We build and run welding and handling lines for vehicle plants. We need a floor-mounted six-axis industrial robot arm for heavy parts, to go onto floor plates and control cabinets that we already own.

1. Carry 210 kg at the tool plate, with its centre of gravity 240 mm ahead of the plate and 270 mm off its axis, plus 50 kg of equipment on the forearm.
2. Reach 2.7 m from the first axis to the wrist centre, and serve stations all round with no dead sector.
3. Turn at 100°/s or more in the three main axes and 150°/s in the wrist. Return to a taught point within 0.1 mm.
4. Weigh no more than 1,300 kg, and hang safely from our overhead lifting frame.
5. Fit our floor plates: eight M24 anchors at (±372, ±290) and (±290, ±372) mm from the first axis, and 20 mm locating pins at (335, -335) and (-335, 335).
6. Take tools to ISO 9409-1-160-6-M10.
7. Run from our cabinets: six 400 V inverters, 24 V brake outputs and an RS-422 line for the axis positions. The arm must hold still when power fails.
8. If control is lost at full speed, load and reach, the first axis must still be stopped mechanically, and the arm be repairable on site.
9. Work three shifts in dust and water spray, to IP 65.
10. Let a fitter renew the cables without opening a gearbox, and find every axis's zero again with our probes, which screw onto M12x1.
11. We'll take 4,000 a year. This is a middle-priced machine: cost counts, but downtime costs more.

The maker is an iron and aluminium foundry with machining and sheet-metal shops. It can't grind gear teeth, and its deburring trough takes only small sheet pieces.

**Design reasoning**

**What the load asks of each joint**

The payload weighs 2,060 N. Its centre lies 480 mm ahead of the wrist centre and 270 mm aside, so 551 mm from it. With the arm stretched level, the payload alone puts 2,060 x 2.9 m = 6.0 kN m on the shoulder (A2). The arm's own weight and the forearm equipment add about as much again, so A2 sees some 12 kN m. The elbow (A3) sees about 5 kN m. A4 and A5 see about 1.2 kN m, and A6 sees 2,060 x 0.27 = 0.56 kN m.

I take 350 mm from the first axis out to the shoulder, 1,150 mm of link and 1,200 mm of forearm, which makes 2,700 mm. The link stands to one side and the forearm runs in the middle plane. A forked link would load everything centrally, but the forearm couldn't fold past it. The price is a twist of up to about 2.4 kN m in the link, with the payload turned to the far side. A closed hollow casting takes that easily: at its waist, 257 mm deep with walls of about 9 mm or more, bending is only 10 to 15 MPa and the twist adds about 4 MPa of shear, where ductile iron yields at 250 or more. Stiffness decides, so base, column and link are ductile iron. The forearm is cast in A356, because each kilogram there loads two joints.

**Holding up the shoulder**

Through a 251 to 1 reducer, 12 kN m would ask over 50 N m of the motor without end. A motor that fits the column gives 30 N m at a stand. A larger one would add mass and still heat up while it only holds. So I help it with a counterbalance between the column and a pin 204 mm from A2.

A coil spring is the obvious choice, but its force should rise only from 29 kN with the link leaned right back to 37 kN with it lowest, 146 mm further out. That is 55 N/mm, so the spring must be squeezed by some 670 mm, and the two pivots come within 597 mm of each other. A gas-loaded cylinder fits. Its rod only pulls, so it can be slim. With a 56 mm bore and a 32 mm rod, the oil acts on 1,659 mm². At 173 bar that gives 29 kN, and at 221 bar 37 kN. Hot and fast it reaches 274 bar, which puts some 130 MPa on the barrel's 7 mm wall. Two 0.75 litre accumulators, charged to about 130 bar, hold the nitrogen. The 0.24 litres of oil that the stroke moves press it from 1.12 to 0.87 litres. The cylinder is shortest with the link upright, so it helps whichever way the link leans. With the link lowest its lever is about 199 mm, which takes 7.3 kN m off the drive and leaves 4.5 to 4.8 kN m against 6.2 rated. A bursting disc opens at 350 bar.

**Drives**

Each joint gets a bought cycloidal reducer with its own main bearings. These stand shocks well and have little lost motion. A1 to A3 each have the same 5.5 kW servo motor with a spring brake. The fastest turns at 115 x 251 / 6 = 4,810 rpm, under its limit of 5,500.

On A1 a motor in the middle would block the cables. It stands 165 mm aside on the column instead, and drives a hollow 51 to 1 reducer through 24 and 108 teeth. The cables rise through a tube of 80 mm bore. The stretched, loaded arm has about 4,100 kg m² about A1, so 11 kN m of peak torque, and then the 11 kW that the motor gives for a short move, bring it to 123°/s in about 1.2 s.

Three wrist motors behind the elbow would balance the forearm best. But their pinions sit 83 mm from the forearm's line and the motors are 126 mm square, so a third one on that line, where the A6 shaft runs, overlaps both neighbours. Two stand there, for A4 and A5, and the A6 motor sits inside the forearm, right at the wrist. The rear two drive through 35 x 2 mm tubes with a disc coupling at one end and a spline at the other. The tubes first whirl near 7,000 rpm, against 4,720 in use. Spur gears and a 47 to 1 reducer make 158 to 1. At 12 N m and 85% efficiency that is 1.6 kN m, above the 1.3 that the reducer is rated for.

A5 and A6 run coaxially through A4 and turn corners on mitre gears. Most gears run at 9 to 23 m/s and need ground flanks, so I buy them. Only the A5 mitre pair, at 5 m/s, can be milled, hardened and tumbled here. A shim behind each bevel gear sets its mesh. Three lip seals part the wrist's oil into three rooms, each filled to 80%.

**More than a turn, and still a stop**

No dead sector means that A1 turns ±185°, which a fixed stop can't allow. A dog under the column pushes a sliding stop along a short track in the base, 87 mm each way.

A runaway carries ½ x 4,100 x 2.15² = 9.5 kJ. Rubber would need too much room for that. The stop's bar runs in two slotted links of annealed 304 stainless, whose four legs measure 8 x 12 mm. They yield near 90 kN and would break near 215 kN. About 55 mm of stretch takes the energy, out of some 85 available. A drive that still pushes with 11 kN m adds at most 11 x 85 / 292 = 3.2 kJ, and the last 30 mm can take over 5. Afterwards the fitter lifts off a cover and renews the links. At 215 kN and 292 mm radius the base sees 63 kN m, or 17 kN of shear per anchor.

**Cables**

Nothing crosses the wrist. The harness lies in a loose turn inside the base, and A1 twists the 0.46 m in its axis by up to 400° a metre, so the motor leads are loose single cores under a braid. From the column a 48 mm conduit runs outside, enters the link's hollow, and arches over the elbow. Each motor's six cores end in a small insert that passes through A1 and latches into one large connector. Six resolver cables plug into a converter board, which talks RS-422.

**Making it**

At 4,000 a year the large housings are sand castings with draft and mostly 4 mm of stock on machined faces. Reducer pilots are ground in iron. In aluminium they are milled, with 0.04 mm more play. Most shafts and pins are turned and ground. The stop dog is machined from a bought steel forging. Light covers and brackets are 3 mm sheet, laser-cut and bent where needed. The connector box's side covers are too long for the trough, so their edges are broken at the bench. Motors, reducers, bearings, seals and accumulators are bought.

**Order of assembly and service**

The A1 reducer goes into a ring under the column, and the two are lowered onto the base over the sliding stop. The link follows with its reducer and counterbalance, then the forearm. The wrist's body is built on a bench with its shafts and housings and bolted on with flange sealant, and the fork and tool flange follow. The two rear motors slide in with their shafts, which find the splines by themselves. The harness goes in last, before side covers, tray and hatch are closed. Each axis has a cartridge with a sprung pin and an M12x1 thread for the probe. The pin drops into a notch at the axis's zeroing angle: -120° for A2, 90° for A3 and 0° for the others.

**Check against the brief**

- Payload: met at A6, with 0.56 of 0.9 kN m. Not yet shown at A4 and A5: 1.2 of 1.3 kN m leaves only 8%, so both need a new sum once the wrist is weighed. To be tested at A2, as the masses are estimated: 4.8 of 6.2 kN m leaves a margin of 23%. Gas that is 15 K colder pulls 5% less, which costs 0.37 kN m and leaves 17%. If the counterbalance pulled a sixth less, the margin would be only 3 to 8%, and such cold could use it up. A few per cent over the rating at A3: a level forearm asks about 5 kN m, and the reducer is rated for 4.9. The motor can hold it, and the rating is for the gear's life in motion, not for its strength. Life goes with the 10/3 power of the torque, so even moving at 5 kN m all the time leaves (4.9 / 5)^(10/3) = 93% of it, and a hold at rest costs none. Whether the reducer can stay is open: its life must be worked out again with weighed masses, and a larger one fitted if that falls short. The 50 kg on the forearm is in these sums, but the forearm has no threads to hold it yet.
- Reach: met only as 2.7 m is rounded. The link stops 5° above level, so the wrist centre gets to 2,696 mm.
- All-round work: met, 370°.
- Speed: met as top speeds, 112 to 123°/s and 172 to 219°/s. Met by hand sum at A2 when raising the full load at full stretch: if the counterbalance left 6 kN m to the drive, 100°/s would need about 12 kW at the A2 motor, which gives 11 for a short move. It leaves 4.8, which needs 12 x 4.8 / 6 = 9.6 kW. Gas that is 15 K colder takes 7.3 x 0.05 = 0.37 kN m of the pull away and makes it 10.3, so this lift is to be tested cold. Not yet sure at A3: 5 kN m needs 12 x 5 / 6 = 10 kW of the same 11, too close for estimated masses, so its power must be worked out from the real ones.
- Repeatability: to be tested.
- Mass: about 1,100 kg by estimate, to be weighed. The base has threads for four M20 eyebolts and the column for one M16, from which the folded arm hangs; the lift is to be tested.
- Floor plates and tool flange: met, with eight 25 mm anchor holes and two reamed 20 mm pin holes at the given places, and six M10 threads on a 160 mm circle.
- Cabinet and brakes: met by layout; holding at power loss to be tested. The brakes' torque must be specified first: A3 asks 5,000 / 236 = 21 N m of its brake.
- Runaway stop: to be crash-tested. By hand sum the links take the energy and the dog's neck bears their pull: 215 kN x 22 mm on a section modulus of about 10 cm³ makes some 470 MPa. That is more than ductile iron's yield, and an iron dog might bend or crack first. So the dog is forged of quenched and tempered 42CrMo4, which yields at 650 MPa or more but costs more than a casting.
- Three shifts: the life of reducers, gears and bearings is still to be calculated for the buyer's work cycle.
- IP 65: to be tested on motors, gears, forearm and board box. The joint between forearm and wrist has no seal ring, so flange sealant closes it. Missed by the connector box, which only keeps off splashes. It needs gaskets at its joints and a split seal round the cables where they enter from the base, which makes a cable change a little longer. The motor leads must be potted where that seal grips them, or water creeps in under their braid. The side covers meet only the bare 3 mm edges of the frame, too narrow for a gasket, so flanges and more screws have to be worked out as well.
- Cables and zeroing: no gearbox is opened, and the probes fit. Missed by the conduit's bends: they have about 80 mm radius at A2 and A3, where 167 is usual. A wider arch over the elbow would ease it but takes room beside the arm. A stopped line costs the buyer more than that room, so the path at both joints must be laid out anew for 167 mm; until then the conduit is a wear part.
- Cost: not costed.

**Open points**

The model that follows doesn't show these changes yet.

- Needed before release: sealed connector box, wider path for the conduit, threads on the forearm for the 50 kg, holding torque of the motors' brakes.

design.py (build123d, millimetres) builds the pieces and their assembly, and ends with product, the parts list, where each made piece names the folder of its shop programs. Its other words: bodies: what moves as one, the first standing still; joins: how the copies of a body hold; joints: a tree, each at 0 in the pose drawn; after: joints that move first; loops: pins that close a linkage; couples: gears, screws, belts and cables; followers: pushed along until they touch; springs: their two ends; order: each copy with the way it comes from, and how far; show: about six seconds of the product at work; stands: false if it is held, hung or bolted down; mounted: what a wall, door or bench holds; pushed: stays until it is moved on; yearly: how many are made in a year; spec: the ratings, loads, sizes and flows of such a product; drives: what moves each axis; tools: tool points with their payload; unit: two parts of one bought reducer or screw; harnesses: wires and cables with their ends, holds and runs, cut to length; tolerances: datums, sizes and fits that matter, by piece. Part 1 of 6:

FILE: design.py
"""Six-axis industrial robot: 2.7 m reach, 210 kg payload."""

import math
from collections import namedtuple
from functools import cache

from build123d import *


# Axes. Link, forearm, wrist and counterbalance are drawn with x along them, y up or rearward, and z out to the link's side.
SHOULDER_X, SHOULDER_Z = 350, 675
LINK_L, FOREARM_L, A4_DROP, FLANGE_L = 1150, 1200, 41, 240
POSE = {"A1": -144, "A2": -128.5, "A3": 110.5, "A4": 45, "A5": -90, "A6": 0}
TRAVEL = {"A1": (-185, 185), "A2": (-140, -5), "A3": (-120, 155), "A4": (-350, 350), "A5": (-125, 125), "A6": (-350, 350)}
LOAD_CENTRE = (240, 270)  # of the payload: ahead of the flange, and off its axis
STOCK = 4  # on cast faces that are machined
DRAFT = 2
CLAMP_D = 7  # holes by which the large pieces are held for machining
LEAD = 0.8  # lead-in chamfer of seats
EDGE_BREAK = 0.4  # cut edges that a hand meets are broken by this much; where a program does it, it is not drawn

# Base
PLATE_W, PLATE_T, PLATE_CORNER, FOOT_W, FOOT_H = 830, 30, 70, 190, 10
SKIRT = [(PLATE_T - 2, 724, 430), (196, 460, 200)]  # height, across the eight sides, width of a plain side
BASE_WALL, BASE_ROOF = 13, 178
BASE_NECK_R, BASE_TOP = 201, 228
WINDOW_W, WINDOW_H, WINDOW_Z = 150, 80, 135
TOWER_BACK, TOWER_FRONT, TOWER_W, TOWER_WALL = -375, -214, 220, 38
TOWER_FLOOR, TOWER_TOP = 226, 310
TOWER_RIB = (10, -362, -346)  # on both sides: height, back edge at the foot and at the top
CABLE_DOOR = (130, 120, 100)  # width, height, height of its middle
TRAY_R, TRAY_SCREW_R = 375, 362  # the A1 cable loop glides on this tray
# Folded to A2 -140 and A3 150, the robot hangs from a lifting frame by eyebolts DIN 580: M20 in the plate's corners, M16 on the column's pivot pad
EYEBOLT_AT, EYEBOLT_PAD = 368, (48, 32)  # from the plate's middle both ways; the pads: diameter, face

# Castellated ring
RING_R, RING_SKIRT_R, RING_BOTTOM, RING_LEDGE, RING_TOP = 245, 210, 233, 271, 349
RING_TEETH, RING_SCREW_R, NOTCH_W, NOTCH_H, NOTCH_R = 18, 230, 40, 35, 224

# Column. Rows: x along, y0 to y1, z0 to z1, fullness (2 is an ellipse).
CHEEK_R, CHEEK_FACE, CHEEK_BACK = 222, 20, -115
CHEEK_POCKET = (140, 203, -64)  # inner and outer radius, floor
CHEEK_RIBS = 8
DECK = [(384, -241, 241, -241, 241, 2), (412, -256, 226, -228, 226, 2), (442, -296, 165, -195, 186, 2), (466, -316, 40, -145, 135, 2), (476, -300, -70, -100, 90, 2)]
DECK_ROOM = [(384, -196, 176, -184, 184, 2), (402, -222, 188, -200, 200, 2), (425, -248, 150, -186, 180, 2), (445, -272, 50, -144, 134, 2), (454, -260, -50, -92, 82, 2)]
OUTRIGGER = [(-462, 548, 668, 140, 188, 4), (-400, 492, 674, 136, 184, 5), (-320, 436, 668, 122, 166, 5), (-245, 392, 666, 102, 146, 5), (-140, 368, 684, 78, 122, 5),
             (0, 368, 720, 56, 98, 5), (60, 368, 748, 34, 80, 5), (130, 376, 802, -6, 54, 5), (205, 400, 812, -50, 14, 5)]
GUSSET = [(-40, 372, 430, -205, -175, 4), (60, 372, 520, -172, -136, 4), (130, 376, 630, -125, -85, 4), (175, 390, 700, -75, -40, 4)]
PIVOT, PIVOT_BOSS = (-448, 606), (68, 118, 204)  # rear pivot of the counterbalance; its boss: radius, from, to
PIVOT_PAD = (52, 36, 682)  # on top of that boss: length, width, face
BRACKET_PAD = (-62, 374, 120, 40, 250)  # x, z, width, height, face
SCALLOP = (-44, 381, 32, 5)  # across the drum: angle, height, diameter, depth

# Link arm
LINK_PARTING, LINK_WALL = 215, 11
LINK_ROWS = [(-150, -105, 105, 120, 180, 3), (-100, -176, 165, 98, 250, 4), (-50, -205, 196, 88, 302, 5), (10, -217, 212, 84, 330, (4.5, 6)), (92, -209, 204, 86, 346, (4, 6.5)),
             (186, -196, 182, 100, 354, (3.5, 7)), (347, -166, 148, 142, 361, (3.5, 7)), (508, -145, 129, 172, 364, (3.5, 7)), (669, -134, 123, 183, 363, (3.5, 7)),
             (803, -133, 126, 183, 358, (3.5, 7)), (937, -139, 135, 178, 348, (4, 7)), (1050, -153, 153, 173, 331, (5, 7)), (1150, -164, 164, 173, 308, (6, 7)),
             (1206, -154, 154, 173, 294, 6), (1255, -126, 126, 173, 281, 6), (1292, -82, 82, 173, 269, 5), (1308, -44, 44, 175, 258, 4), (1314, -12, 12, 184, 240, 3)]
LINK_ROOM = [(-30, -184, 150, 150, 290, (5, 5)), (92, -194, 186, 110, 332, (4, 6.5)),
             *[(x, y0 + LINK_WALL, y1 - LINK_WALL, z0 + LINK_WALL, z1 - LINK_WALL - 3, n) for x, y0, y1, z0, z1, n in LINK_ROWS[5:11]], (1090, -104, 104, 190, 312, 5)]
FOOT_R, FOOT_FACE, FOOT_TOP, FOOT_DISC_R = 200, 70, 186, 158
FOOT_ROOM = (182, 140, 174)  # radius, floor, roof
HOOD = [(-75, 165), (-28, 138), (22, 88), (56, 36), (68, -22), (60, -100), (24, -165), (-36, -188), (-110, -170), (-165, -135)]
LUG_AT = (-4, 204)
LUG_ROWS = [(-63, 194, 214, 185, 300, 3), (-56, 176, 232, 174, 315, 4), (-36, 154, 254, 166, 323, 5), (-4, 145, 263, 164, 325, 5), (35, 140, 250, 164, 325, 5), (80, 140, 218, 164, 321, 4.5), (140, 150, 182, 170, 300, 4)]
LUG_SLOT, LUG_FACE = (226, 275), 321
LUG_WALL, LUG_HEEL, LUG_FILLET = 20, 20, 8  # the wall behind the slot ties both ears together and closes the link's side: thickness, its end behind the pin, its roots
NOSE_ANGLE, NOSE_TIP = -135, 237  # zero mark on the foot
RIB_R, RIB_Z, RIB_ANGLES = (204, 262), (28, 66), (-96, -18)  # carries the A2 buffers
HEAD_R, HEAD_FACE, HEAD_OPENING, HEAD_FLOOR, HEAD_HOLE, HEAD_WEB = 157, 170, 250, 238, 110, (208, 222)
FLUTE = (300, 960, 130, 5)  # from, to, radius across, depth
LINK_FLATS, LINK_FLAT_W = [(255, 150, 353), (858, 950, 350)], 130  # for holders of a tool's supply: step, run-out, face
HEAD_MOUTH = [(0, 0), (-45, 122), (-147, 56)]  # half of the bay by which the head's opening widens toward the foot
GUIDE_X = -95  # from the elbow: a smooth ring keeps the conduit off the cast edges where it leaves the hollow, and lets it slide and twist
LINK_DOG = (198, 238, 134, (161, 187))  # radii, underside, angles about the elbow

# Forearm
ARM_BACK, ARM_FRONT = -201, 767
ARM_ROWS = [(-120, -95, 105, -80, 80, 2.4), (0, -125, 150, -116, 122, 2.4), (120, -128, 138, -120, 127, 2.4), (230, -134, 120, -120, 127, 2.4), (340, -144, 98, -119, 123, 2.3),
            (450, -152, 85, -118, 119, 2.2), (600, -159, 79, -119, 119, 2), (700, -163, 81, -122, 122, 2), (ARM_FRONT + STOCK, -164, 82, -123, 123, 2)]
KEEL_ROWS = [(ARM_BACK - STOCK, -210, 152, -90, 90, 5), (-130, -210, 157, -95, 95, 5), (0, -201, 166, -100, 100, 5), (145, -186, 139, -100, 100, 4.5),
             (340, -167, 60, -94, 94, 3.5), (460, -159, 20, -80, 80, 2.8), (580, -151, -10, -55, 55, 2.2)]
ARM_ROOM = [(-175, -194, 130, -78, 78, 4.5), (0, -187, 145, -88, 88, 4.5), (145, -172, 122, -94, 98, 3), (245, -157, 104, -98, 102, 2.3), (340, -151, 86, -104, 107, 2.15), (450, -147, 74, -106, 107, 2.1),
            (600, -149, 68, -108, 108, 2), (690, -151, 69, -110, 110, 2), (725, -139, 57, -98, 98, 2), (ARM_FRONT + 2 * STOCK, -138, 56, -97, 97, 2)]
ELBOW_R, ELBOW_RIM = 175, 164
ARM_PAD = (210, -30, 130, 44, 164)  # for the conduit holder: x, z, length, width, top
A3_GAUGE_PAD = 185  # its face, below the elbow
SUPPLY_PAD, A3_PLUG = (ARM_BACK + 26, 180), (66, ELBOW_R - 12)  # x and top; z and face

# Wrist, along x from its centre
NOSE_D, NOSE_SEAM, NOSE_BAND, A4_SEAT = 240, -350, -310, -272
NOSE_PLUG_X, NOSE_DRAIN, NOSE_FILLER = -335, 120, 118  # the faces of the plugs under and over the pinions
NECK_PLUG = (-160, 58)  # x and face, on the reducer's side
WRIST_BACK, WRIST_FLANGE, WRIST_RIM_R = -238, -218, 99
NECK = [(-224, -66, 66, -66, 66, 2), (-200, -62, 62, -63, 63, 2), (-150, -53, 53, -56, 56, 2.3), (-100, -48, 48, -54, 54, 2.8), (-60, -46, 46, -57, 54, 3.2), (-5, -47, 47, -60, 54, 3.5)]
WRIST_HEAD_R, WRIST_DRUM_R, A5_SEAT = 54, 102, -80
OVAL = [(-89, 0), (-70, 51), (5, 87), (90, 68), (140, 60), (166, 26), (168, 0)]  # half outline of the fork's gear arm
OVAL_Z, COVER_T = (64, 124), 10
CROSS_X, BRIDGE_R, BRIDGE_WAIST = 100, 41, 34
SWING_R, A6_SEAT, FLANGE_D = 104, 178, 200
TEARDROP = (120, 176, 88)  # drive cheek: radius, front end, half width there
TEARDROP_Z = (-84, -110, -142)  # skirt, joint face, outside
FORK_BACK = [(TEARDROP_Z[1] - STOCK, 124, 176, -84, 84, 5), (-70, 116, 175, -78, 78, 4), (-20, 100, 174, -60, 60, 3), (30, 92, 172, -58, 58, 3), (70, 84, 170, -62, 62, 3.5), (105, 84, 162, -54, 54, 3.5)]
COVER_SCREWS = [(x, side * y) for x, y in ((-64, 37), (5, 71), (70, 57), (150, 34)) for side in (1, -1)]
GASKET_T, SQUEEZED = 0.5, 0.8  # rubber gasket, and the share of it or of an O-ring that is left when screwed down
A5_BUFFER_AT = (-178, 59)

# Bought servo motors and cycloidal reducers. A bolt circle is (thread, diameter, count, first angle).
Motor = namedtuple("Motor", "square corner length pilot bolts flange shaft reach key")
MAIN_MOTOR = Motor(186, 34, 280, 180, (12, 215, 4, 45), 16, 32, 58, 10)
WRIST_MOTOR = Motor(126, 22, 238, 110, (8, 145, 4, 45), 12, 20, 40, 6)
A6_MOTOR = WRIST_MOTOR._replace(length=205)
Reducer = namedtuple("Reducer", "pilot back flange thick nose nose_h out out_h case_bolts out_bolts bore face_rings")
A1_GEAR = Reducer(360, 8, 416, 24, 360, 86, 320, 101, (12, 390, 20, 9), (16, 270, 16, 0), 124, (180,))
A2_GEAR = Reducer(353, 60, 395, 30, 340, 62, 300, 78, (12, 374, 24, 7.5), (16, 250, 16, 0), 50, (210, 280))
A3_GEAR = Reducer(284, 60, 325, 28, 280, 60, 250, 70, (12, 305, 16, 11.25), (16, 205, 12, 15), 40, ())
WRIST_GEAR = Reducer(160, 32, 200, 20, 0, 20, 170, 34, (8, 186, 12, 15), (10, 152, 12, 15), 62, (120,))
RATIO = {"A1": 51, "A2": 251, "A3": 236, "A4": 47, "A5": 47, "A6": 119}
SLEEVE_BORES = (50, 40)  # of the wrist reducers' inputs: A4, then A5 and A6
A1_SLEEVE = (96, 108, 158, (8, 140, 6, 0))  # bore, spigot, flange, bolts
A1_INPUT_BEARING = (140, 20, 44)  # the unit's own locating bearing on that sleeve: diameter, from, to
A2_HEAD_SEAT = -36  # of the screws that pass through the A2 carrier
MOTOR_PILOT_H, CORD = 6, 2
PLAY, GRIP = 0.04, 0.03  # off the shaft in a locating fit, and on it in a press fit
EASE = 0.04  # on aluminium pilots too large for the boring head, which are finished by milling
SNUG, SEATED, TIGHT = 0.012, 0.004, 0.08  # interference of a bearing's tighter ring, of its other ring, and of a pin or tube in a casting
SHIM, SHIMS = 0.5, [(40.1, 50), (30.1, 38), (15.1, 21)]  # behind each bevel gear; picked from 0.3 to 0.7 for the contact pattern and backlash
DOWEL_D, DOWEL_L = 16, 40  # two dowels carry the A5 torque from cheek to housing, and two the A1 stop's force from cover to tower
DOWEL_POSITION = 0.02  # the zone that the axis of each of their holes lies in
HARD_WASHER, NARROW_WASHER = (10.5, 20, 2), (10.5, 18, 1.6)  # under M10 heads on cast aluminium
PITCH = {3: 0.5, 4: 0.7, 5: 0.8, 6: 1, 8: 1.25, 10: 1.5, 12: 1.75, 16: 2, 20: 2.5}
CLEAR = {3: 3.4, 4: 4.5, 5: 5.5, 6: 6.6, 8: 9, 10: 11, 12: 13.5, 16: 17.5}

# Where the drives sit
A1_SEAT, A1_MOTOR_SEAT, A1_CHAMBER, A1_WHEEL_Z = 324, 402, (402, 371), 342
RING_BORE, RING_CHAMFER, RING_RELIEF, CABLE_TUBE_D = 420, 2.7, 240, 90
SUMP_D, SUMP_FLOOR, A1_DRAIN = 160, 221, (72, 0)
A2_MOTOR_SEAT, A2_SCREW_SEAT = -74, -60
A3_SEAT, A3_MOTOR_SEAT, A3_WALL = 125, -124, (48, 61)
A6_MOTOR_SEAT, NOSE_PILOT, NOSE_BOLTS = -439, 202, (10, 220, 12, 15)
GEAR_ROOM, GEAR_ROOM_END = 140, -306
PINION_SIDES, PINION_ROOM = {"A4": 1, "A5": -1}, 45  # above or below the A4 line
BEARING_WASHER = (42.1, 52, 2.5)  # it slips over the pinion, and the gear housing's face holds it on the bearing's outer ring
PINION_X = NOSE_SEAM - BEARING_WASHER[2]
A4_WHEEL_X, A5_WHEEL_X, NECK_BEARING_X, TUBE_ENDS = -325, -345, -62, (-365, -330, -100, -54)
TUBE_D, TUBE_BORE, A6_PINION_BACK = 35, 18, -40
CROSS_SEAT, TRANSFER_Z, TRANSFER_ROOM = 46, (96, 110), (108, 92)
TRUNNION_D, TRUNNION = 80, (62, 77, 88)  # shoulder, fork bearing, end
BOND_GAP = 0.1  # the trunnion can only be milled, so the seal's ground sleeve and the fork bearing sit on it in retaining compound
HATCH, HATCH_W, HATCH_H, HATCH_FACE = (440, -A4_DROP), 170, 110, -122  # reaches the A6 motor's plugs

# Gears: module, teeth, face width. The A5 mitre pair runs at 5 m/s, and is milled, hardened and tumbled.
# All others run at 9 to 23 m/s and need flanks that are ground after hardening. With no gear grinder in the shop they are bought, and sit on made shafts
A1_PINION, A1_WHEEL = (2.5, 24, 28), (2.5, 108, 24)
WRIST_PINION, WRIST_WHEEL, TRANSFER = (2, 19, 17), (2, 64, 15), (2, 50, 14)
A5_MITRE, A6_MITRE = (3, 24, 12), (3, 16, 9)
BACKLASH = 0.12
A1_MOTOR_ANGLE = 150
A1_CENTRES = A1_WHEEL[0] * (A1_WHEEL[1] + A1_PINION[1]) / 2
WRIST_CENTRES = WRIST_WHEEL[0] * (WRIST_WHEEL[1] + WRIST_PINION[1]) / 2
KEY_L, COUPLING_D, COUPLING_L = 20, 32, 60
STUB_D, STUB_GRIP, STUB_KEY, PINION_HUB = 15, 0.02, (5, 16), (30, 4)  # the small gears are pressed on keyed stubs, up to a collar
# The A4 and A5 shafts are ground tubes, each free to find its line between a disc coupling on the motor and a spline on the pinion. They first whirl at 7000 rpm,
# against 4720 rpm at full speed. Each is balanced to G 6.3 with its hub, which is no step here
SHAFT_TUBE, SHAFT_SEAT = (35, 2), (31.4, 30, 0.04)  # outside and wall; the ground seat of the hub: bore, length, interference (120 N m, against 22)
DISC_COUPLING = (69, 32, 5)  # outside, length of a hub, gap for the discs
SPLINE, SPLINE_HUB_D, SPLINE_HUB_L = (1, 17, 22), 28, 58  # by which they slide onto the pinion shafts
HUB_D, HUB_SCREW_Z = 48, 24  # of the pinions on the main motors; the set screw's place from the flange
KEY_DEPTH = {5: 3, 6: 3.5, 10: 5}  # in the shaft, DIN 6885

# Bearings and seals: bore, outside, width. Circlips: groove, thickness, groove width, ring width.
B3204, B3206, B6006, B6208, B6302, B61816, B5008 = (20, 47, 20.6), (30, 62, 23.8), (30, 55, 13), (40, 80, 18), (15, 42, 13), (80, 100, 10), (40, 68, 38)
HK2012, NEEDLE_SEAT = (20, 26, 12), -425  # second bearing of each pinion shaft
TUBE_SEAL, A3_SEAL, PINION_SEAL, FORK_SEAL = (90, 110, 12), (40, 62, 7), (20, 30, 7), (85, 100, 9)
# Three seals part the wrist's oil into gear housing, neck and swing. Each room is filled by measure to 80%, so that 50 K of warming make 0.4 bar.
NECK_SEAL, INNER_SEAL, TRUNNION_SEAL = (35, 62, 7), (15, 24, 7), (40, 62, 7)
NECK_SEAL_X, TRUNNION_SEAL_Z = -247, 80
CLIP = {20: (19, 1.2, 1.3, 2.6), 62: (65, 2, 2.15, 5.5), 68: (71, 2.5, 2.65, 6.1)}

# Counterbalance, along x from its rear pivot
BALANCER_Z = 250
BARREL_D, BARREL_BORE, BARREL_X, ROD_D = 70, 56, (42, 378), 32
# The barrel is screwed home in the eye. The manifold is screwed on over an O-ring, set square to the eye and locked by a nut, so no weld pulls the ground bore.
BARREL_PITCH, EYE_THREAD, MANIFOLD_THREAD, BARREL_NOSE = 2, (68, 30), (BARREL_D, 40), (66, 14)  # diameter and length on the barrel
BARREL_NUT = (92, 12, 8, 3.5)  # KM 14: outside, thickness, width and depth of its slots
EYE_R, EYE_T, ROD_EYE_R, ROD_EYE_T, ROD_SHOULDER = 70, 78, 46, 42, 80
ROD_L, PISTON_L, PISTON_PLAY, PISTON_PILOT = 412, 42, 0.5, (26, 12)
GUIDE_RING, GUIDE_LAND = (53, 9.7), 3  # one each side of the seal keeps the piston off the bore: its groove's diameter and width
MANIFOLD_X, MANIFOLD_T, MANIFOLD_H, GALLERY_X = (340, 415), 90, 103, 393
PORT, PORT_ANGLE, GAUGE_Y, FILL_Y = (368, 82), 150, 78, -52
GLAND_D, GLAND_T, GLAND_SPIGOT, GLAND_BOLTS = 88, 24, 15, (8, 72, 6, 30)
ROD_SEAL_T = 4  # a thicker one can't be folded through the gland's bore
WIPER = (40, 17.5, 21.5)  # its groove: diameter, from, to
BELLOWS_D, BELLOWS_WAIST, BELLOWS_FOLDS, BELLOWS_CUFF = 112, 62, 8, 10
ACCUMULATOR_D, ACCUMULATOR_L = 125, 178
PIN_D, PIN_DEPTH, KEEPER_PITCH, KEEPER_T, CAP_T, SPACER_T = 50, 60, 38, 5, 16, 2.5

# A1 stop. Its rubber sleeve takes a run-on at jogging speed. Both tenons of its bar run in slotted links of annealed stainless steel, which hang by their ears in tower and cover.
# In a crash their four legs stretch at 90 to 215 kN: 55 mm of the 85 that they can give take 9.5 kJ, the robot's energy at full load, speed and reach. The links are then renewed.
DOG_T, DOG_TIP, DOG_BULB = 24, 325, 24
STOP_X, STOP_SIZE, STOP_TRAVEL, STOP_FLOOR, STOP_COVER_T, STOP_COVER_W = -292, (40, 36), 87, 208, 15, 260
STOP_SLEEVE = (50, 68, 60)  # along the radius, along the track, high
TENON_W, STOP_CORNER, STOP_PLAY = 26, 6, 0.6
STOP_LINK_T, STOP_LEG, STOP_EARS = 12, 8, (80, 95, 10, 3)  # the ears' pockets: width, shoulder, corner; the radius at the legs
STOP_SCREWS, STOP_DOWELS = ([(TOWER_BACK + 18, y) for y in row] for row in ((-90, -30, 30, 90), (-60, 60)))
STOP_DOWEL_OUT = 12  # into blind holes of the cover, which keeps them in
STOP_LINK_SCREWS = [(STOP_X + 30, y) for y in (-110, 110)]  # they only keep a link in its bed, and one shears in a crash

# Zeroing. A probe screwed onto a cartridge pushes its sprung pin against the next link, where it drops into a notch at the axis's zeroing angle
ZERO = {"A1": 0, "A2": -120, "A3": 90, "A4": 0, "A5": 0, "A6": 0}
GAUGE_HOLDER, GAUGE_SCREWS = (35, 12, 10), [(-11, 0), (11, 0)]  # width, thickness, height over the cartridge
GAUGE_DOWEL, GAUGE_DOWELS = (4, 10), [(-4, 0), (4, 0)]  # two dowels locate each holder
GAUGE_DOWEL_DEPTH, GAUGE_SLOT = 5.5, (4.8, 4.02)  # the second stands in a slot: length, width
A1_GAUGE_ANGLE, A1_GAUGE_Z = -140, 193  # on the base's roof, away from the stop and under the dog's way
NOTCH_PLATE, NOTCH_PLATE_R, NOTCH_PLATE_Z = (35, 6, 62), 207, 202  # it hangs from a flat of the ring and brings A1's notch down to that gauge
NOTCH_PLATE_SCREWS, NOTCH_PLATE_DOWELS = [(-9, -40), (9, -55)], [(9, -40), (-9, -55)]
SHORT_RISE, TALL_RISE = 15, 35  # of the cartridge over its holder's foot
GAUGE_GAP, PIN_GAP, PIN_STROKE = 3, 2, 3.8  # to the next link from the holder, and from the pin at rest
GAUGE_PIN_D, NOTCH_D = 4, 6
GAUGE_SPRING = (0.4, 6.5, 6, 14, 10)  # wire, outside, coils, free and fitted length

# Connector box and converter board
SHEET_T = 3
FOAM_T, LIMITER_H, LIMITER_D = 3, 2, {5: 8, 6: 10}  # foam gaskets, and the rings in them on which the screws draw up
BOX_W, BOX_Z, BOX_BACK = 260, (41, 323), (-585, -477)
BOX_SCREWS = [(y, z) for y in (-88, 88) for z in (95, 255)]
COVER_EDGE, COVER_GAP, BOX_HOLDER_X = 98, 0.3, -396  # the side covers lap over the hood up to this edge
EARTH_AT, BONDING_AT, EARTH_POST_H, TOOTHED_WASHER = (60, 205), (-390, -220), 18, (8.4, 15, 0.8)  # earth posts in the box and on the plate
SADDLE, SADDLE_AT = (22, 16, 9), (0, -114)  # for a cable tie beside the A3 motor
RDC_SIZE, RDC_WALL, RDC_UP = (190, 110, 62), 5, 214
RDC_EAR = (16, 17)  # recess at each corner, and the height of its floor
BOARD, BOARD_Z, BOARD_HOLES, STANDOFF_D = (150, 80, 1.6), 9, (70, 35), 7.1
DATA_PLUG, RESOLVER_PLUGS = (-54, -32), {axis: (25 * k - 62.5, 21) for k, axis in enumerate(POSE)}  # on the board
X30, X30_SIZE, X30_FLANGE, X30_HOLES = (25, 78), (120, 43, 45), (146, 57, 8), (67, 22)  # heavy-duty housing, size 24B, clear of the data plug
INSERT, INSERT_COLLAR, X30_FLOOR = (14, 34, 41), (2, 4), 28  # one for each motor: width, length, top; its collar behind the housing; the face on which it latches
INSERTS_AT = [(16 * k - 40, 0) for k in range(len(POSE))]
CONDUIT_D, BUNDLE_D = 48, 34
GUIDE_BORE, GUIDE_RIM, GUIDE_H = 65, 16, 50
HOLDER_H, HOLDER_FOOT, HOLDER_SCREWS = 42, 8, [(-48, 0), (48, 0)]
BRACKET_X, BRACKET_TIE = (-225, -95, -6), (-185, -358)  # its back, the front of its post, its front; the strap
REST_W, REST_H, REST_SLOPE, REST_TIE, REST_SCREWS = 64, 72, 20, 62, [(-24, -17), (-24, 17)]  # carries the conduit into the link
GROMMET, GROMMET_AT = (12, 36), (-34, 0)  # bore and hole


def polar(r, angle):
    return r * math.cos(math.radians(angle)), r * math.sin(math.radians(angle))


def circle_of(d, count, start=0, at=(0, 0)):
    return [(at[0] + x, at[1] + y) for x, y in (polar(d / 2, start + 360 * k / count) for k in range(count))]


def corners(x, y, at=(0, 0)):
    return [(at[0] + i * x, at[1] + j * y) for i, j in ((1, 1), (-1, 1), (-1, -1), (1, -1))]


def beside(r, angle, off, at=(0, 0)):
    """A point at radius r on a ray, moved anticlockwise off it."""
    (x, y), (u, v) = polar(r, angle), polar(off, angle + 90)
    return at[0] + x + u, at[1] + y + v


def bolts(circle, at=(0, 0)):
    return circle_of(*circle[1:], at)


def facing(origin, x, z):
    return Plane(origin, x, z).location


BASE = Rot(0, 0, POSE["A1"])
SIDE = Plane.XZ.location
SHOULDER = SIDE * Pos(SHOULDER_X, SHOULDER_Z)
LINK = SHOULDER * Rot(0, 0, -POSE["A2"])
ARM = LINK * Pos(LINK_L, 0) * Rot(0, 0, -POSE["A3"])
NOSE = ARM * Pos(FOREARM_L, -A4_DROP)
WRIST = NOSE * Rot(-POSE["A4"], 0, 0)
SWING = WRIST * Rot(0, 0, -POSE["A5"])
AHEAD = Plane.YZ.location  # turns z forward along a link
FLIP = Rot(180, 0, 0)
ASTERN = AHEAD * FLIP
UPWARD = Rot(-90, 0, 0)  # turns z to a link's y

# Buffers stand on radial faces and meet their stops just past the end of travel
BUFFER = (40, 34, 30)  # long, wide, high
OVERRUN = 1.5
A2_BUFFER_R, A3_BUFFER_R = 240, 218
A2_STOPS = (RIB_ANGLES[0] - TRAVEL["A2"][1] - OVERRUN, RIB_ANGLES[1] - TRAVEL["A2"][0] + OVERRUN)
A3_STOPS = (LINK_DOG[3][1] + TRAVEL["A3"][1] + OVERRUN, LINK_DOG[3][0] + TRAVEL["A3"][0] - OVERRUN)


def balancer(a2):
    """Length and slope of the counterbalance at an angle of A2."""
    x, y = beside(LUG_AT[0], -a2, LUG_AT[1], (SHOULDER_X - PIVOT[0], SHOULDER_Z - PIVOT[1]))
    return math.hypot(x, y), math.degrees(math.atan2(y, x))


CYLINDER = SIDE * Pos(*PIVOT, BALANCER_Z) * Rot(0, 0, balancer(POSE["A2"])[1])
ROD_END = CYLINDER * Pos(balancer(POSE["A2"])[0], 0)
PORTS = [Pos(PORT[0], side * PORT[1]) * Rot(0, 0, side * PORT_ANGLE) * AHEAD for side in (1, -1)]
A1_MOTOR_AT = polar(A1_CENTRES, A1_MOTOR_ANGLE)
WRIST_MOTORS_Y = [side * WRIST_CENTRES - A4_DROP for side in PINION_SIDES.values()]

# The connector panel: x across, y up its slope, z outward from its inner face
PANEL_L = math.hypot(BOX_BACK[1] - BOX_BACK[0], BOX_Z[1] - BOX_Z[0])
PANEL = facing((BOX_BACK[0], 0, BOX_Z[0]), (0, -1, 0), (BOX_Z[0] - BOX_Z[1], 0, BOX_BACK[1] - BOX_BACK[0])) * Pos(0, 0, SHEET_T / 2)
RDC_SEAT = PANEL * Pos(0, RDC_UP, SHEET_T)
RDC = RDC_SEAT * Pos(0, 0, LIMITER_H)

# Feet of the conduit holders on their links; the conduit runs along y
HOLDERS = {
    "box": Pos(BOX_HOLDER_X, -X30[0], BOX_Z[0] + SHEET_T / 2) * Rot(0, 0, -90),
    "mast": Rot(0, 0, 18) * facing((0, -HOLDER_H, 560), (-1, 0, 0), (0, 1, 0)),
    "outrigger": SIDE * Pos(-342, 508, 150) * Rot(0, 0, -32) * Rot(90, 0, 0),
    "arm": UPWARD * Pos(ARM_PAD[0], -ARM_PAD[1], ARM_PAD[4]),
}
GUIDE_AT = LINK * Pos(LINK_L + GUIDE_X, 0, HEAD_FLOOR + SHEET_T) * Rot(0, 0, -90)
REST = Pos(30, 0, FOOT_TOP + 6)
REST_TOP = Pos(0, 0, REST_H) * Rot(0, REST_SLOPE, 0) * Pos(REST_TIE, 0)
A2_BUFFERS = [Rot(0, 0, angle) * Pos(A2_BUFFER_R, 0, sum(RIB_Z) / 2) * Rot(turn, 0, 0) for angle, turn in zip(RIB_ANGLES, (90, -90))]
A3_BUFFERS = [Rot(0, 0, angle) * Pos(A3_BUFFER_R, side * BUFFER[2], ELBOW_RIM - 17) * Rot(90 * side, 0, 0) for angle, side in zip(A3_STOPS, (1, -1))]
A5_BUFFERS = [Pos(A5_BUFFER_AT[0], side * A5_BUFFER_AT[1]) * Rot(-90 * side, 0, 0) for side in (1, -1)]

# Feet of the gauge holders on their links, with y pointing away from the notch, and the rise of each
GAUGE_OFF = GAUGE_GAP + GAUGE_HOLDER[1] / 2
GAUGES = {
    "A1": (Rot(0, 0, A1_GAUGE_ANGLE - 90) * Pos(0, NOTCH_PLATE_R + NOTCH_PLATE[1] + GAUGE_OFF, A1_GAUGE_Z), SHORT_RISE),
    "A2": (SHOULDER * Pos(0, CHEEK_R - 3, RIB_Z[0] - GAUGE_OFF) * UPWARD, SHORT_RISE),
    "A3": (Rot(0, 0, 180) * Pos(0, A3_GAUGE_PAD, LINK_DOG[2] - GAUGE_OFF) * UPWARD, TALL_RISE),
    "A4": (AHEAD * Rot(0, 0, 180) * Pos(0, WRIST_RIM_R + GAUGE_OFF, A4_SEAT), TALL_RISE),
    "A5": (Rot(0, 0, -45) * Pos(0, WRIST_DRUM_R + GAUGE_OFF, TEARDROP_Z[0] - 3), SHORT_RISE),
    "A6": (AHEAD * Rot(0, 0, -45) * Pos(0, FLANGE_D / 2 + GAUGE_OFF, A6_SEAT), TALL_RISE),
}
NOTCH_PLATE_AT = Rot(0, 0, A1_GAUGE_ANGLE - 90) * Pos(0, NOTCH_PLATE_R + NOTCH_PLATE[1] / 2, NOTCH_PLATE_Z)
# The next link, as it stands to the holder's link when the axis is zeroed
ZEROED = {"A1": Rot(0, 0, -ZERO["A1"]), "A2": SHOULDER * Rot(0, 0, -ZERO["A2"]), "A3": Rot(0, 0, ZERO["A3"]) * Pos(-LINK_L, 0),
          "A4": Rot(-ZERO["A4"], 0, 0), "A5": Rot(0, 0, ZERO["A5"]), "A6": AHEAD * Rot(0, 0, -ZERO["A6"])}


def section(x, y0, y1, z0, z1, above, below, mid, draft, crisp):
    """Four arcs round a cast section; both halves lean in from the widest line by the draft."""
    y, half, edges = (y0 + y1) / 2, (y1 - y0) / 2, []
    for high, full, side, way in ((z1 - mid, above, 1, 1), (z1 - mid, above, -1, -1), (z0 - mid, below, -1, 1), (z0 - mid, below, 1, -1)):
        pull = (2 ** (1 - 1 / full) - 1) * (1 + 3 * crisp) / (3 * crisp)
        lean = min(math.tan(math.radians(draft)) * abs(high), 0.4 * half)
        a, corner, b = Vector(x, y + side * half, mid), Vector(x, y + side * (half - lean), mid + high), Vector(x, y, mid + high)
        edges.append(Edge.make_bezier(*[a, a + (corner - a) * pull, b + (corner - b) * pull, b][::way], weights=[1, crisp, crisp, 1]))
    return Wire(edges)


def body(rows, mid=None, draft=DRAFT, at=Plane.XY, count=16, crisp=1):
    """A smooth solid along x, lofted through even steps on curves that pass the rows and never overshoot them."""
    flat = [(*r[:5], *(r[5] if isinstance(r[5], tuple) else (r[5], r[5])), (r[3] + r[4]) / 2 if mid is None else min(mid, r[4] - 25)) for r in rows]
    steps = [math.hypot(b[0] - a[0], max(abs(v - u) for u, v in zip(a[1:5], b[1:5]))) for a, b in zip(flat, flat[1:])]
    rates = [[(v - u) / h for u, v in zip(a, b)] for a, b, h in zip(flat, flat[1:], steps)]
    slopes = [rates[0], *([2 * p * q / (p + q) if p * q > 0 else 0 for p, q in zip(a, b)] for a, b in zip(rates, rates[1:])), rates[-1]]
    wires = []
    for i in range(count):
        s, k = i * sum(steps) / (count - 1), 0
        while k < len(steps) - 1 and s > steps[k]:
            s, k = s - steps[k], k + 1
        t, h = s / steps[k], steps[k]
        row = [(1 + 2 * t) * (1 - t) ** 2 * a + t * (1 - t) ** 2 * h * p + t * t * (3 - 2 * t) * b + t * t * (t - 1) * h * q
               for a, b, p, q in zip(flat[k], flat[k + 1], slopes[k], slopes[k + 1])]
        wires.append(at * section(*row, draft, crisp))
    return Solid.make_loft(wires)


def turned(profile, at=Plane.XY):
    """A profile of (radius, z) or (radius, z, fillet) revolved about the z of a plane."""
    with BuildPart() as part:
        with BuildSketch(Plane.XZ) as half:
            Polygon(*[p[:2] for p in profile], align=None)
            for r, z, radius in (p for p in profile if len(p) == 3):
                fillet(half.vertices().sort_by_distance((r, z, 0))[0], radius)
        revolve(axis=Axis.Z)
    return at * part.part


def rod(d, z0, z1, at=Plane.XY, centre=(0, 0)):
    return at * Solid.make_cylinder(d / 2, abs(z1 - z0), Plane((*centre, min(z0, z1))))


def outline(points, radius=0):
    """A polygon with round corners, facing +z."""
    area = sum(a[0] * b[1] - b[0] * a[1] for a, b in zip(points, [*points[1:], points[0]]))
    with BuildSketch() as flat:
        Polygon(*(points if area > 0 else points[::-1]), align=None)
        if radius:
            fillet(flat.vertices(), radius)
    return flat.sketch


def pad(sketch, z0, z1, at=Plane.XY, taper=0, edge=0):
    """A sketch raised from z0 to z1, with draft and a rounded far edge."""
    with BuildPart() as part:
        extrude(Pos(0, 0, z0) * sketch, amount=z1 - z0, taper=taper)
        if edge:
            fillet(part.edges().group_by(Axis.Z)[-1 if z1 > z0 else 0], edge)
    return at * part.part


def sector(r0, r1, a0, a1, radius):
    with BuildSketch() as flat:
        with BuildLine():
            ThreePointArc(*[polar(r1, a) for a in (a0, (a0 + a1) / 2, a1)])
            Line(polar(r1, a1), polar(r0, a1))
            ThreePointArc(*[polar(r0, a) for a in (a1, (a0 + a1) / 2, a0)])
            Line(polar(r0, a0), polar(r1, a0))
        make_face()
        fillet(flat.vertices(), radius)
    return flat.sketch


# Machined features. Each lies on a side of its piece, whose z points out of the metal.
Seat = namedtuple("Seat", "name d top floor cored at fit lead", defaults=(0, [(0, 0)], False, LEAD))
Spigot = namedtuple("Spigot", "name d top floor outside fit lead", defaults=(True, LEAD))
Flat = namedtuple("Flat", "name at w h r top floor turn", defaults=(0,))
Holes = namedtuple("Holes", "name d top depth at reamed tip", defaults=(False, 140))
Taps = namedtuple("Taps", "name d top depth at pitch", defaults=(None,))
Groove = namedtuple("Groove", "name bore floor at", defaults=((0, 0),))
BackFace = namedtuple("BackFace", "name d top width outside")


class Slot(Flat):
    """A slot whose flanks fit a pin."""


def drilled(d, top, depth, tip=140):
    return [(d / 2, top + 1), (d / 2, top - depth), (0, top - depth - d / 2 * math.tan(math.radians(90 - tip / 2))), (0, top + 1)]


def tap_drill(taps):
    """Pitch, core drill and its depth."""
    pitch = taps.pitch or PITCH[taps.d]
    return pitch, round(taps.d - pitch + 0.01, 1), taps.depth + 3 * pitch


def removed(f):
    """The metal that one feature takes away."""
    if isinstance(f, Flat):
        with BuildSketch() as plan:
            with Locations(f.at):
                SlotOverall(f.w, f.h) if f.h == 2 * f.r else RectangleRounded(f.w, f.h, f.r)
        return [pad(plan.sketch, f.floor, f.top + 1, Rot(0, 0, f.turn))]
    if isinstance(f, Groove):
        return [rod(CLIP[f.bore][0], f.floor, f.floor + CLIP[f.bore][2], centre=f.at)]
    r = f.d / 2
    if isinstance(f, Spigot):
        return [turned([(r, f.floor), (r, f.top - f.lead), (r - (f.lead + 1) * f.fit, f.top + 1), (f.outside / 2, f.top + 1), (f.outside / 2, f.floor)])]
    if isinstance(f, BackFace):
        return [turned([(r, f.top), (r, f.top - f.width), (f.outside / 2, f.top - f.width), (f.outside / 2, f.top)])]
    if isinstance(f, Seat):
        profile = [(0, f.floor), (r, f.floor), *([(r, f.top - f.lead), (r + f.lead, f.top)] if f.fit and f.lead else [(r, f.top)]), (0, f.top)]
    elif isinstance(f, Holes):
        profile = drilled(f.d, f.top, f.depth, f.tip)
        if f.reamed:
            profile = [*profile[:2], (r - 0.1, f.top - f.depth), *drilled(f.d - 0.2, f.top, f.depth + 2, f.tip)[1:]]
    else:
        _, core, deep = tap_drill(f)
        profile = [(r, f.top + 1), (r, f.top - f.depth), (core / 2, f.top - f.depth), *drilled(core, f.top, deep)[1:]]
    cutter = turned(profile)
    return [Pos(*at) * cutter for at in f.at]


def machined(sides):
    return [place * solid for place, features in sides.values() for f in features for solid in removed(f)]


# Turned pieces: outside and inside as (radius, z) from the low end up; grooves as (floor diameter, from, to, mouth diameter)
Round = namedtuple("Round", "outside inside grooves", defaults=((), ()))
KEYSIDE = facing((0, 0, 0), (0, 0, 1), (1, 0, 0))


def lands(z, *steps, bore=False, edge=0.5):
    """A profile from z through lands of (diameter, end), with a lead-in chamfer on each proud edge."""
    points, way = [], -1 if bore else 1
    for k, (d, end) in enumerate(steps):
        low, high = (j in (-1, len(steps)) or way * (d - steps[j][0]) > 2 * edge for j in (k - 1, k + 1))
        points += [(d / 2 - way * edge, z), (d / 2, z + edge)] if low else [(d / 2, z)]
        points += [(d / 2, end - edge), (d / 2 - way * edge, end)] if high else [(d / 2, end)]
        z = end
    return points


def lip_lead(d, z):
    """The long chamfer from z over which a seal's lip slides onto a land."""
    return [(d / 2 - 1, z), (d / 2, z + 3)]


def blank(shape):
    inside = shape.inside or [(0, shape.outside[0][1]), (0, shape.outside[-1][1])]
    with BuildPart() as part:
        add(turned([*shape.outside, *inside[::-1]]))
        for d, z0, z1, mouth in shape.grooves:
            add(turned([(d / 2, z0), (mouth / 2, z0), (mouth / 2, z1), (d / 2, z1)]), mode=Mode.SUBTRACT)
    return part.part


def skirt(wall, z0, z1):
    """The base's eight-sided pyramid between two heights, less a wall."""
    (low, wide, side), (high, narrow, top_side) = SKIRT
    with BuildPart() as pyramid:
        for z in (z0, z1):
            t = (z - low) / (high - low)
            a, b = (wide + (narrow - wide) * t) / 2 - 1.4 * wall, (side + (top_side - side) * t) / 2 - 0.6 * wall
            with BuildSketch(Plane.XY.offset(z)):
                add(outline([(a, b), (b, a), (-b, a), (-a, b), (-a, -b), (-b, -a), (b, -a), (a, -b)], 45 - wall))
        loft(ruled=True)
    return pyramid.part


@cache
def base_outside():
    with BuildPart() as base:
        with BuildSketch(mode=Mode.PRIVATE) as plate:
            RectangleRounded(PLATE_W, PLATE_W, PLATE_CORNER)
        add(pad(plate.sketch, FOOT_H, PLATE_T, taper=DRAFT, edge=4))
        reach = (PLATE_W - FOOT_W) / 2 - 1
        for at in corners(reach, reach):
            add(pad(outline(corners(FOOT_W / 2, FOOT_W / 2, at), PLATE_CORNER), FOOT_H, -STOCK, taper=DRAFT))
        with BuildSketch(Plane.XY.offset(PLATE_T)):
            with Locations(*corners(EYEBOLT_AT, EYEBOLT_AT)):
                Circle(EYEBOLT_PAD[0] / 2)
        extrude(amount=EYEBOLT_PAD[1] + STOCK - PLATE_T, taper=DRAFT)
        pyramid = skirt(0, SKIRT[0][0], SKIRT[1][0])
        add(pyramid.fillet(25, pyramid.edges().group_by(Axis.Z)[-1]))
        add(turned([(0, BASE_ROOF), (BASE_NECK_R + 1, BASE_ROOF), (BASE_NECK_R - 1, BASE_TOP + STOCK), (0, BASE_TOP + STOCK)]))
        back, half = TOWER_BACK - STOCK - 6, TOWER_W / 2
        add(pad(outline([(back, -half - 5), (TOWER_FRONT, -half - 5), (TOWER_FRONT, half + 5), (back, half + 5)], 12), FOOT_H + 5, TOWER_TOP + STOCK, taper=1.1))
        rib, *edges = TOWER_RIB
        for z, edge, less in zip((PLATE_T - 5, TOWER_TOP + STOCK), edges, (0, 6)):
            with BuildSketch(Plane.XY.offset(z)):
                add(outline([(x, side * (half + rib + 5 - less)) for side in (1, -1) for x in (edge, TOWER_FRONT - 3 - less)[::side]], 8))
        loft()
        add(pad(outline(corners(20, TOWER_W, (TOWER_BACK - 20, 0))), PLATE_T + 3, 2 * TOWER_TOP), mode=Mode.SUBTRACT)
        wall = TOWER_BACK + TOWER_WALL
        add(pad(outline([(wall + 2, TOWER_FLOOR), (TOWER_FRONT + 9, TOWER_FLOOR), (TOWER_FRONT + 9, TOWER_TOP + 20), (wall - 1, TOWER_TOP + 20)], 4), -TOWER_W, TOWER_W, Plane.XZ), mode=Mode.SUBTRACT)
    return base.part


@cache
def base_room():
    """The hollow under the roof, with its four windows and the cable door."""
    with BuildPart() as room:
        inside = skirt(BASE_WALL, PLATE_T, BASE_ROOF)
        add(inside.fillet(20, inside.edges().group_by(Axis.Z)[-1]))
        extrude(room.faces().sort_by(Axis.Z)[0], amount=PLATE_T + 2 * STOCK)
        for angle in range(45, 360, 90):
            add(pad(outline(corners(WINDOW_W / 2, WINDOW_H / 2, (0, WINDOW_Z)), 16), 180, 380, Rot(0, 0, angle) * AHEAD))
        add(pad(outline(corners(CABLE_DOOR[0] / 2, CABLE_DOOR[1] / 2, (0, CABLE_DOOR[2])), 20), TOWER_BACK - 20, -200, AHEAD))
        add(pad(outline(corners(TOWER_W / 2 - 16, 80, (0, PLATE_T + 80)), 14), -215, TOWER_BACK + 24, AHEAD, edge=8))
        add(rod(98, BASE_ROOF - 1, BASE_TOP + 30))
    return room.part


@cache
def ring_outside():
    with BuildPart() as ring:
        add(turned([(0, RING_BOTTOM), (RING_SKIRT_R - 1, RING_BOTTOM, 3), (RING_SKIRT_R, RING_LEDGE - STOCK), (RING_R - 1, RING_LEDGE - STOCK),
                    (RING_R + 1, RING_TOP + STOCK), (0, RING_TOP + STOCK)]))
        notch = pad(outline(corners(20, NOTCH_W / 2, (NOTCH_R + 20, 0)), 7), RING_LEDGE - 2 * STOCK, RING_LEDGE + NOTCH_H, taper=DRAFT, edge=4)
        with PolarLocations(0, RING_TEETH, start_angle=0):
            add(notch, mode=Mode.SUBTRACT)
    return ring.part


@cache
def column_outside():
    centre = (SHOULDER_X, SHOULDER_Z)
    with BuildPart() as column:
        add(turned([(0, RING_TOP - 6 - STOCK), (RING_R, RING_TOP - 6 - STOCK), (RING_R, 396, 12), (0, 396)]))
        add(body(DECK, mid=0, draft=0, at=Plane((0, 0, 0), (0, 0, 1), (0, -1, 0)), count=9))
        angle, z, d, deep = SCALLOP
        add(rod(d, -RING_R / 2, RING_R / 2, Rot(0, 0, angle) * SIDE, (RING_R - deep + d / 2, z)), mode=Mode.SUBTRACT)
        add(rod(20, 400, 450, centre=RING_SCREWS[5]), mode=Mode.SUBTRACT)  # a seat where a clamping hole leaves the deck's steep side
        with BuildSketch(mode=Mode.PRIVATE) as cheek:
            with BuildLine():
                crown = CenterArc(centre, CHEEK_R, -40, 205)
                chin = TangentArc(crown @ 0, (205, 362), tangent=-(crown % 0))
                Polyline(crown @ 1, (70, 420), (70, 362), chin @ 1)
            make_face()
            fillet(cheek.vertices().filter_by_position(Axis.Y, 0, 500), 40)
        add(pad(cheek.sketch, CHEEK_FACE + STOCK, CHEEK_BACK, SIDE, edge=16))
        add(body(OUTRIGGER, at=Plane.XZ))
        add(body(GUSSET, at=Plane.XZ, count=8))
        r, z0, z1 = PIVOT_BOSS
        add(turned([(0, z0), (r, z0, 14), (r + 2, z1 + STOCK, 6), (0, z1 + STOCK)], SIDE * Pos(*PIVOT)))
        length, width, face = PIVOT_PAD
        add(pad(outline(corners(length / 2, width / 2, (PIVOT[0], -(z0 + z1) / 2)), 6), face - 30, face, taper=DRAFT, edge=2))
        # the faces that the link's buffers meet
        low, high = A2_STOPS
        add(pad(outline([beside(204, low, -BUFFER[2], centre), beside(272, low, -BUFFER[2], centre), (225, 372), (200, 455)], 5), -20, RIB_Z[1], SIDE, edge=4))
        tip = (CHEEK_R - polar(BUFFER[2], high)[0]) / polar(1, high)[1]  # level with the cheek, so that the casting stands on both
        add(pad(outline([beside(208, high, BUFFER[2], centre), beside(tip, high, BUFFER[2], centre), (124, SHOULDER_Z + CHEEK_R), (136, 826), (165, 770)], 12), 12, RIB_Z[1] - 4, SIDE, edge=8))
        x, z, w, h, face = BRACKET_PAD
        add(pad(outline(corners(w / 2, h / 2, (x, z)), 8), 195, face + STOCK, SIDE, taper=DRAFT))
        add(pad(outline(corners(98, 98, A1_MOTOR_AT), 24), 366, A1_MOTOR_SEAT + STOCK))
        for place, deep in ((HOLDERS["mast"], 45), (HOLDERS["outrigger"], 30)):
            add(pad(outline(corners(64, 18), 8), 0, -deep, place))
        add(pad(outline(corners(66, 70), 8), 0, 120, HOLDERS["outrigger"]), mode=Mode.SUBTRACT)
        add(rod(A2_GEAR.flange + 9, CHEEK_FACE + STOCK, 200, SHOULDER), mode=Mode.SUBTRACT)
        # ribbed pocket round the A2 motor
        r0, r1, floor = CHEEK_POCKET
        for k in range(CHEEK_RIBS):
            a = 360 * k / CHEEK_RIBS
            add(pad(sector(r0, r1, a + 2, a + 360 / CHEEK_RIBS - 2, 9), CHEEK_BACK - 70, floor, SHOULDER, edge=4), mode=Mode.SUBTRACT)
    return column.part

@cache
def link_outside():
    with BuildPart() as link:
        add(body(LINK_ROWS, mid=LINK_PARTING, draft=3, count=44, crisp=2))
        x0, x1, across, depth = FLUTE
        crown = max(row[4] for row in LINK_ROWS)
        with BuildSketch(Plane.XZ):
            with BuildLine():
                rim = ThreePointArc((x0 - 100, crown + 2), ((x0 + x1) / 2, crown - depth), (x1, crown - 2 * depth))
                Polyline(rim @ 1, (x1, crown + across), (x0 - 100, crown + across), rim @ 0)
            make_face()
        revolve(axis=Axis((0, 0, crown + across), (1, 0, 0)), mode=Mode.SUBTRACT)
        for step, run_out, face in LINK_FLATS:
            add(pad(outline(corners(abs(run_out - step) / 2, LINK_FLAT_W / 2, ((step + run_out) / 2, 0)), 6), face, crown, taper=-20), mode=Mode.SUBTRACT)
        with BuildSketch(Plane.XY.offset(FOOT_TOP - 2)):  # the hood's edge
            with BuildLine():
                Spline(*HOOD)
                Polyline(HOOD[-1], (-220, -135), (-220, 260), (HOOD[0][0], 260), HOOD[0])
            make_face()
        extrude(amount=200, dir=(0, 0, 1), mode=Mode.SUBTRACT)
        add(body(LUG_ROWS, mid=LINK_PARTING, count=14))
        add(turned([(0, FOOT_FACE), (FOOT_R - 3, FOOT_FACE, 6), (FOOT_R, FOOT_TOP - 4), (FOOT_R - 3, FOOT_TOP), (FOOT_DISC_R + 5, FOOT_TOP), (FOOT_DISC_R, FOOT_TOP + 6, 4), (0, FOOT_TOP + 6)]))
        add(pad(outline([beside(185, NOSE_ANGLE, -48), beside(NOSE_TIP + 6, NOSE_ANGLE, 0), beside(185, NOSE_ANGLE, 48)], 10), FOOT_TOP - 1, FOOT_TOP - 34, edge=5))
        add(pad(sector(*RIB_R, *RIB_ANGLES, 3), RIB_Z[1], RIB_Z[0]))
        with BuildSketch(Plane(Rot(0, 0, RIB_ANGLES[0] + 1) * SIDE)):
            add(outline([(RIB_R[0] + 1, RIB_Z[1] - 1), (RIB_R[1] - 1, RIB_Z[1] - 1), (RIB_R[1] - 12, RIB_Z[1] + 12), (190, 135), (190, FOOT_FACE + 8)]))
        revolve(axis=Axis.Z, revolution_arc=RIB_ANGLES[1] - RIB_ANGLES[0] - 2)
        add(turned([(0, HEAD_FACE), (HEAD_R - 1, HEAD_FACE), (HEAD_R, LINK_PARTING), (0, LINK_PARTING)], Pos(LINK_L, 0)))
        r0, r1, under, angles = LINK_DOG
        for z, more in ((under, 0), (LINK_PARTING - 4, 1.6)):
            with BuildSketch(Plane((LINK_L, 0, z))):
                add(sector(r0 - more, r1 + more, angles[0] - more / 4, angles[1] + more / 4, 4 + more))
        loft()
    return link.part


@cache
def arm_outside():
    with BuildPart() as arm:
        add(body(ARM_ROWS, mid=0, draft=0))
        add(body(KEEL_ROWS, mid=0))
        add(turned([(0, 20), (ELBOW_R - 25, 20), (ELBOW_R + 1, 95, 60), (ELBOW_R - 1, ELBOW_RIM, 4), (0, ELBOW_RIM)]))
        add(turned([(0, -60), (138, -60), (134, A3_MOTOR_SEAT - STOCK, 6), (0, A3_MOTOR_SEAT - STOCK)]))  # seat of the A3 motor
        low, high = A3_STOPS
        lug = [beside(170, low, BUFFER[2]), beside(246, low, BUFFER[2]), (228, 40), beside(246, high, -BUFFER[2]), beside(170, high, -BUFFER[2])]
        add(pad(outline(lug, 5), 40, ELBOW_RIM - 0.5, edge=3))
        x, z, length, width, top = ARM_PAD
        add(pad(outline(corners(length / 2, width / 2, (x, -z)), 10), 80, top, UPWARD))
        add(rod(28, A3_PLUG[1], ELBOW_R + 9, UPWARD, (0, -A3_PLUG[0])), mode=Mode.SUBTRACT)
        add(pad(outline(corners(22, 45, (SUPPLY_PAD[0], 0)), 8), 130, SUPPLY_PAD[1], UPWARD, edge=4))  # pad for a tool's supply
        add(turned([(0, -14), (25, -14, 5), (26, 0), (25, 14, 5), (0, 14)], Pos(0, 170)))  # boss above the elbow
        add(pad(outline(corners(21, 7.5), 3), 0, -18, GAUGES["A3"][0]))
        add(pad(outline(corners(HATCH_W / 2, HATCH_H / 2, HATCH), 20), -80, HATCH_FACE - STOCK, taper=DRAFT))
    return arm.part


@cache
def wrist_outside():
    with BuildPart() as wrist:
        add(body(NECK, mid=0, draft=0, count=10))
        add(turned([(0, WRIST_BACK - 8), (WRIST_RIM_R, WRIST_BACK - 8), (WRIST_RIM_R, WRIST_BACK + 4), (91, WRIST_FLANGE + 2), (0, WRIST_FLANGE + 4)], AHEAD))
        add(turned([(0, A5_SEAT - STOCK), (WRIST_DRUM_R, A5_SEAT - STOCK), (WRIST_DRUM_R, -46, 12), (WRIST_HEAD_R, -28, 14), (WRIST_HEAD_R, 62, 5), (47, 63), (47, 92), (0, 93)]))
        add(rod(20, -A5_BUFFER_AT[1], A5_BUFFER_AT[1], UPWARD, (A5_BUFFER_AT[0], 0)))
    return wrist.part


def oval():
    """Outline of the fork's gear arm and of its cover."""
    with BuildSketch() as flat:
        with BuildLine():
            Spline(*[(x, -y) for x, y in OVAL], *OVAL[-2:0:-1], periodic=True)
        make_face()
    return flat.sketch


@cache
def swing_outside():
    with BuildPart() as swing:
        add(pad(oval(), OVAL_Z[1] + STOCK, OVAL_Z[0], edge=12))
        add(turned([(0, 128), (84, 132, 10), (SWING_R, 156, 10), (SWING_R, A6_SEAT + STOCK), (0, A6_SEAT + STOCK)], AHEAD))
        add(turned([(0, -37), (BRIDGE_WAIST, -37, 26), (BRIDGE_WAIST, 28, 20), (BRIDGE_R, 46, 10), (BRIDGE_R, OVAL_Z[0] + 10), (0, OVAL_Z[0] + 10)], Pos(CROSS_X, 0)))  # waisted to clear the neck
        add(body(FORK_BACK, mid=0, draft=0, at=Plane((0, 0, 0), (0, 0, 1), (0, 1, 0)), count=10))
        add(pad(outline(corners(19, 12, (0, -5)), 5), STOCK, -19, GAUGES["A6"][0], edge=3))
    return swing.part


@cache
def cheek_outside():
    r, front, half = TEARDROP
    with BuildPart() as cheek:
        with BuildSketch(mode=Mode.PRIVATE) as drop:
            with BuildLine():
                crown = CenterArc((0, 0), r, 79, 202)
                Polyline(crown @ 1, (front, -half), (front, half), crown @ 0)
            make_face()
            fillet(drop.vertices().group_by(Axis.X)[-1], 24)
        add(pad(drop.sketch, TEARDROP_Z[1] + STOCK, TEARDROP_Z[2], edge=16))
        add(turned([(0, TEARDROP_Z[1]), (r - 1, TEARDROP_Z[1]), (r - 3, TEARDROP_Z[0], 4), (0, TEARDROP_Z[0])]))
    return cheek.part
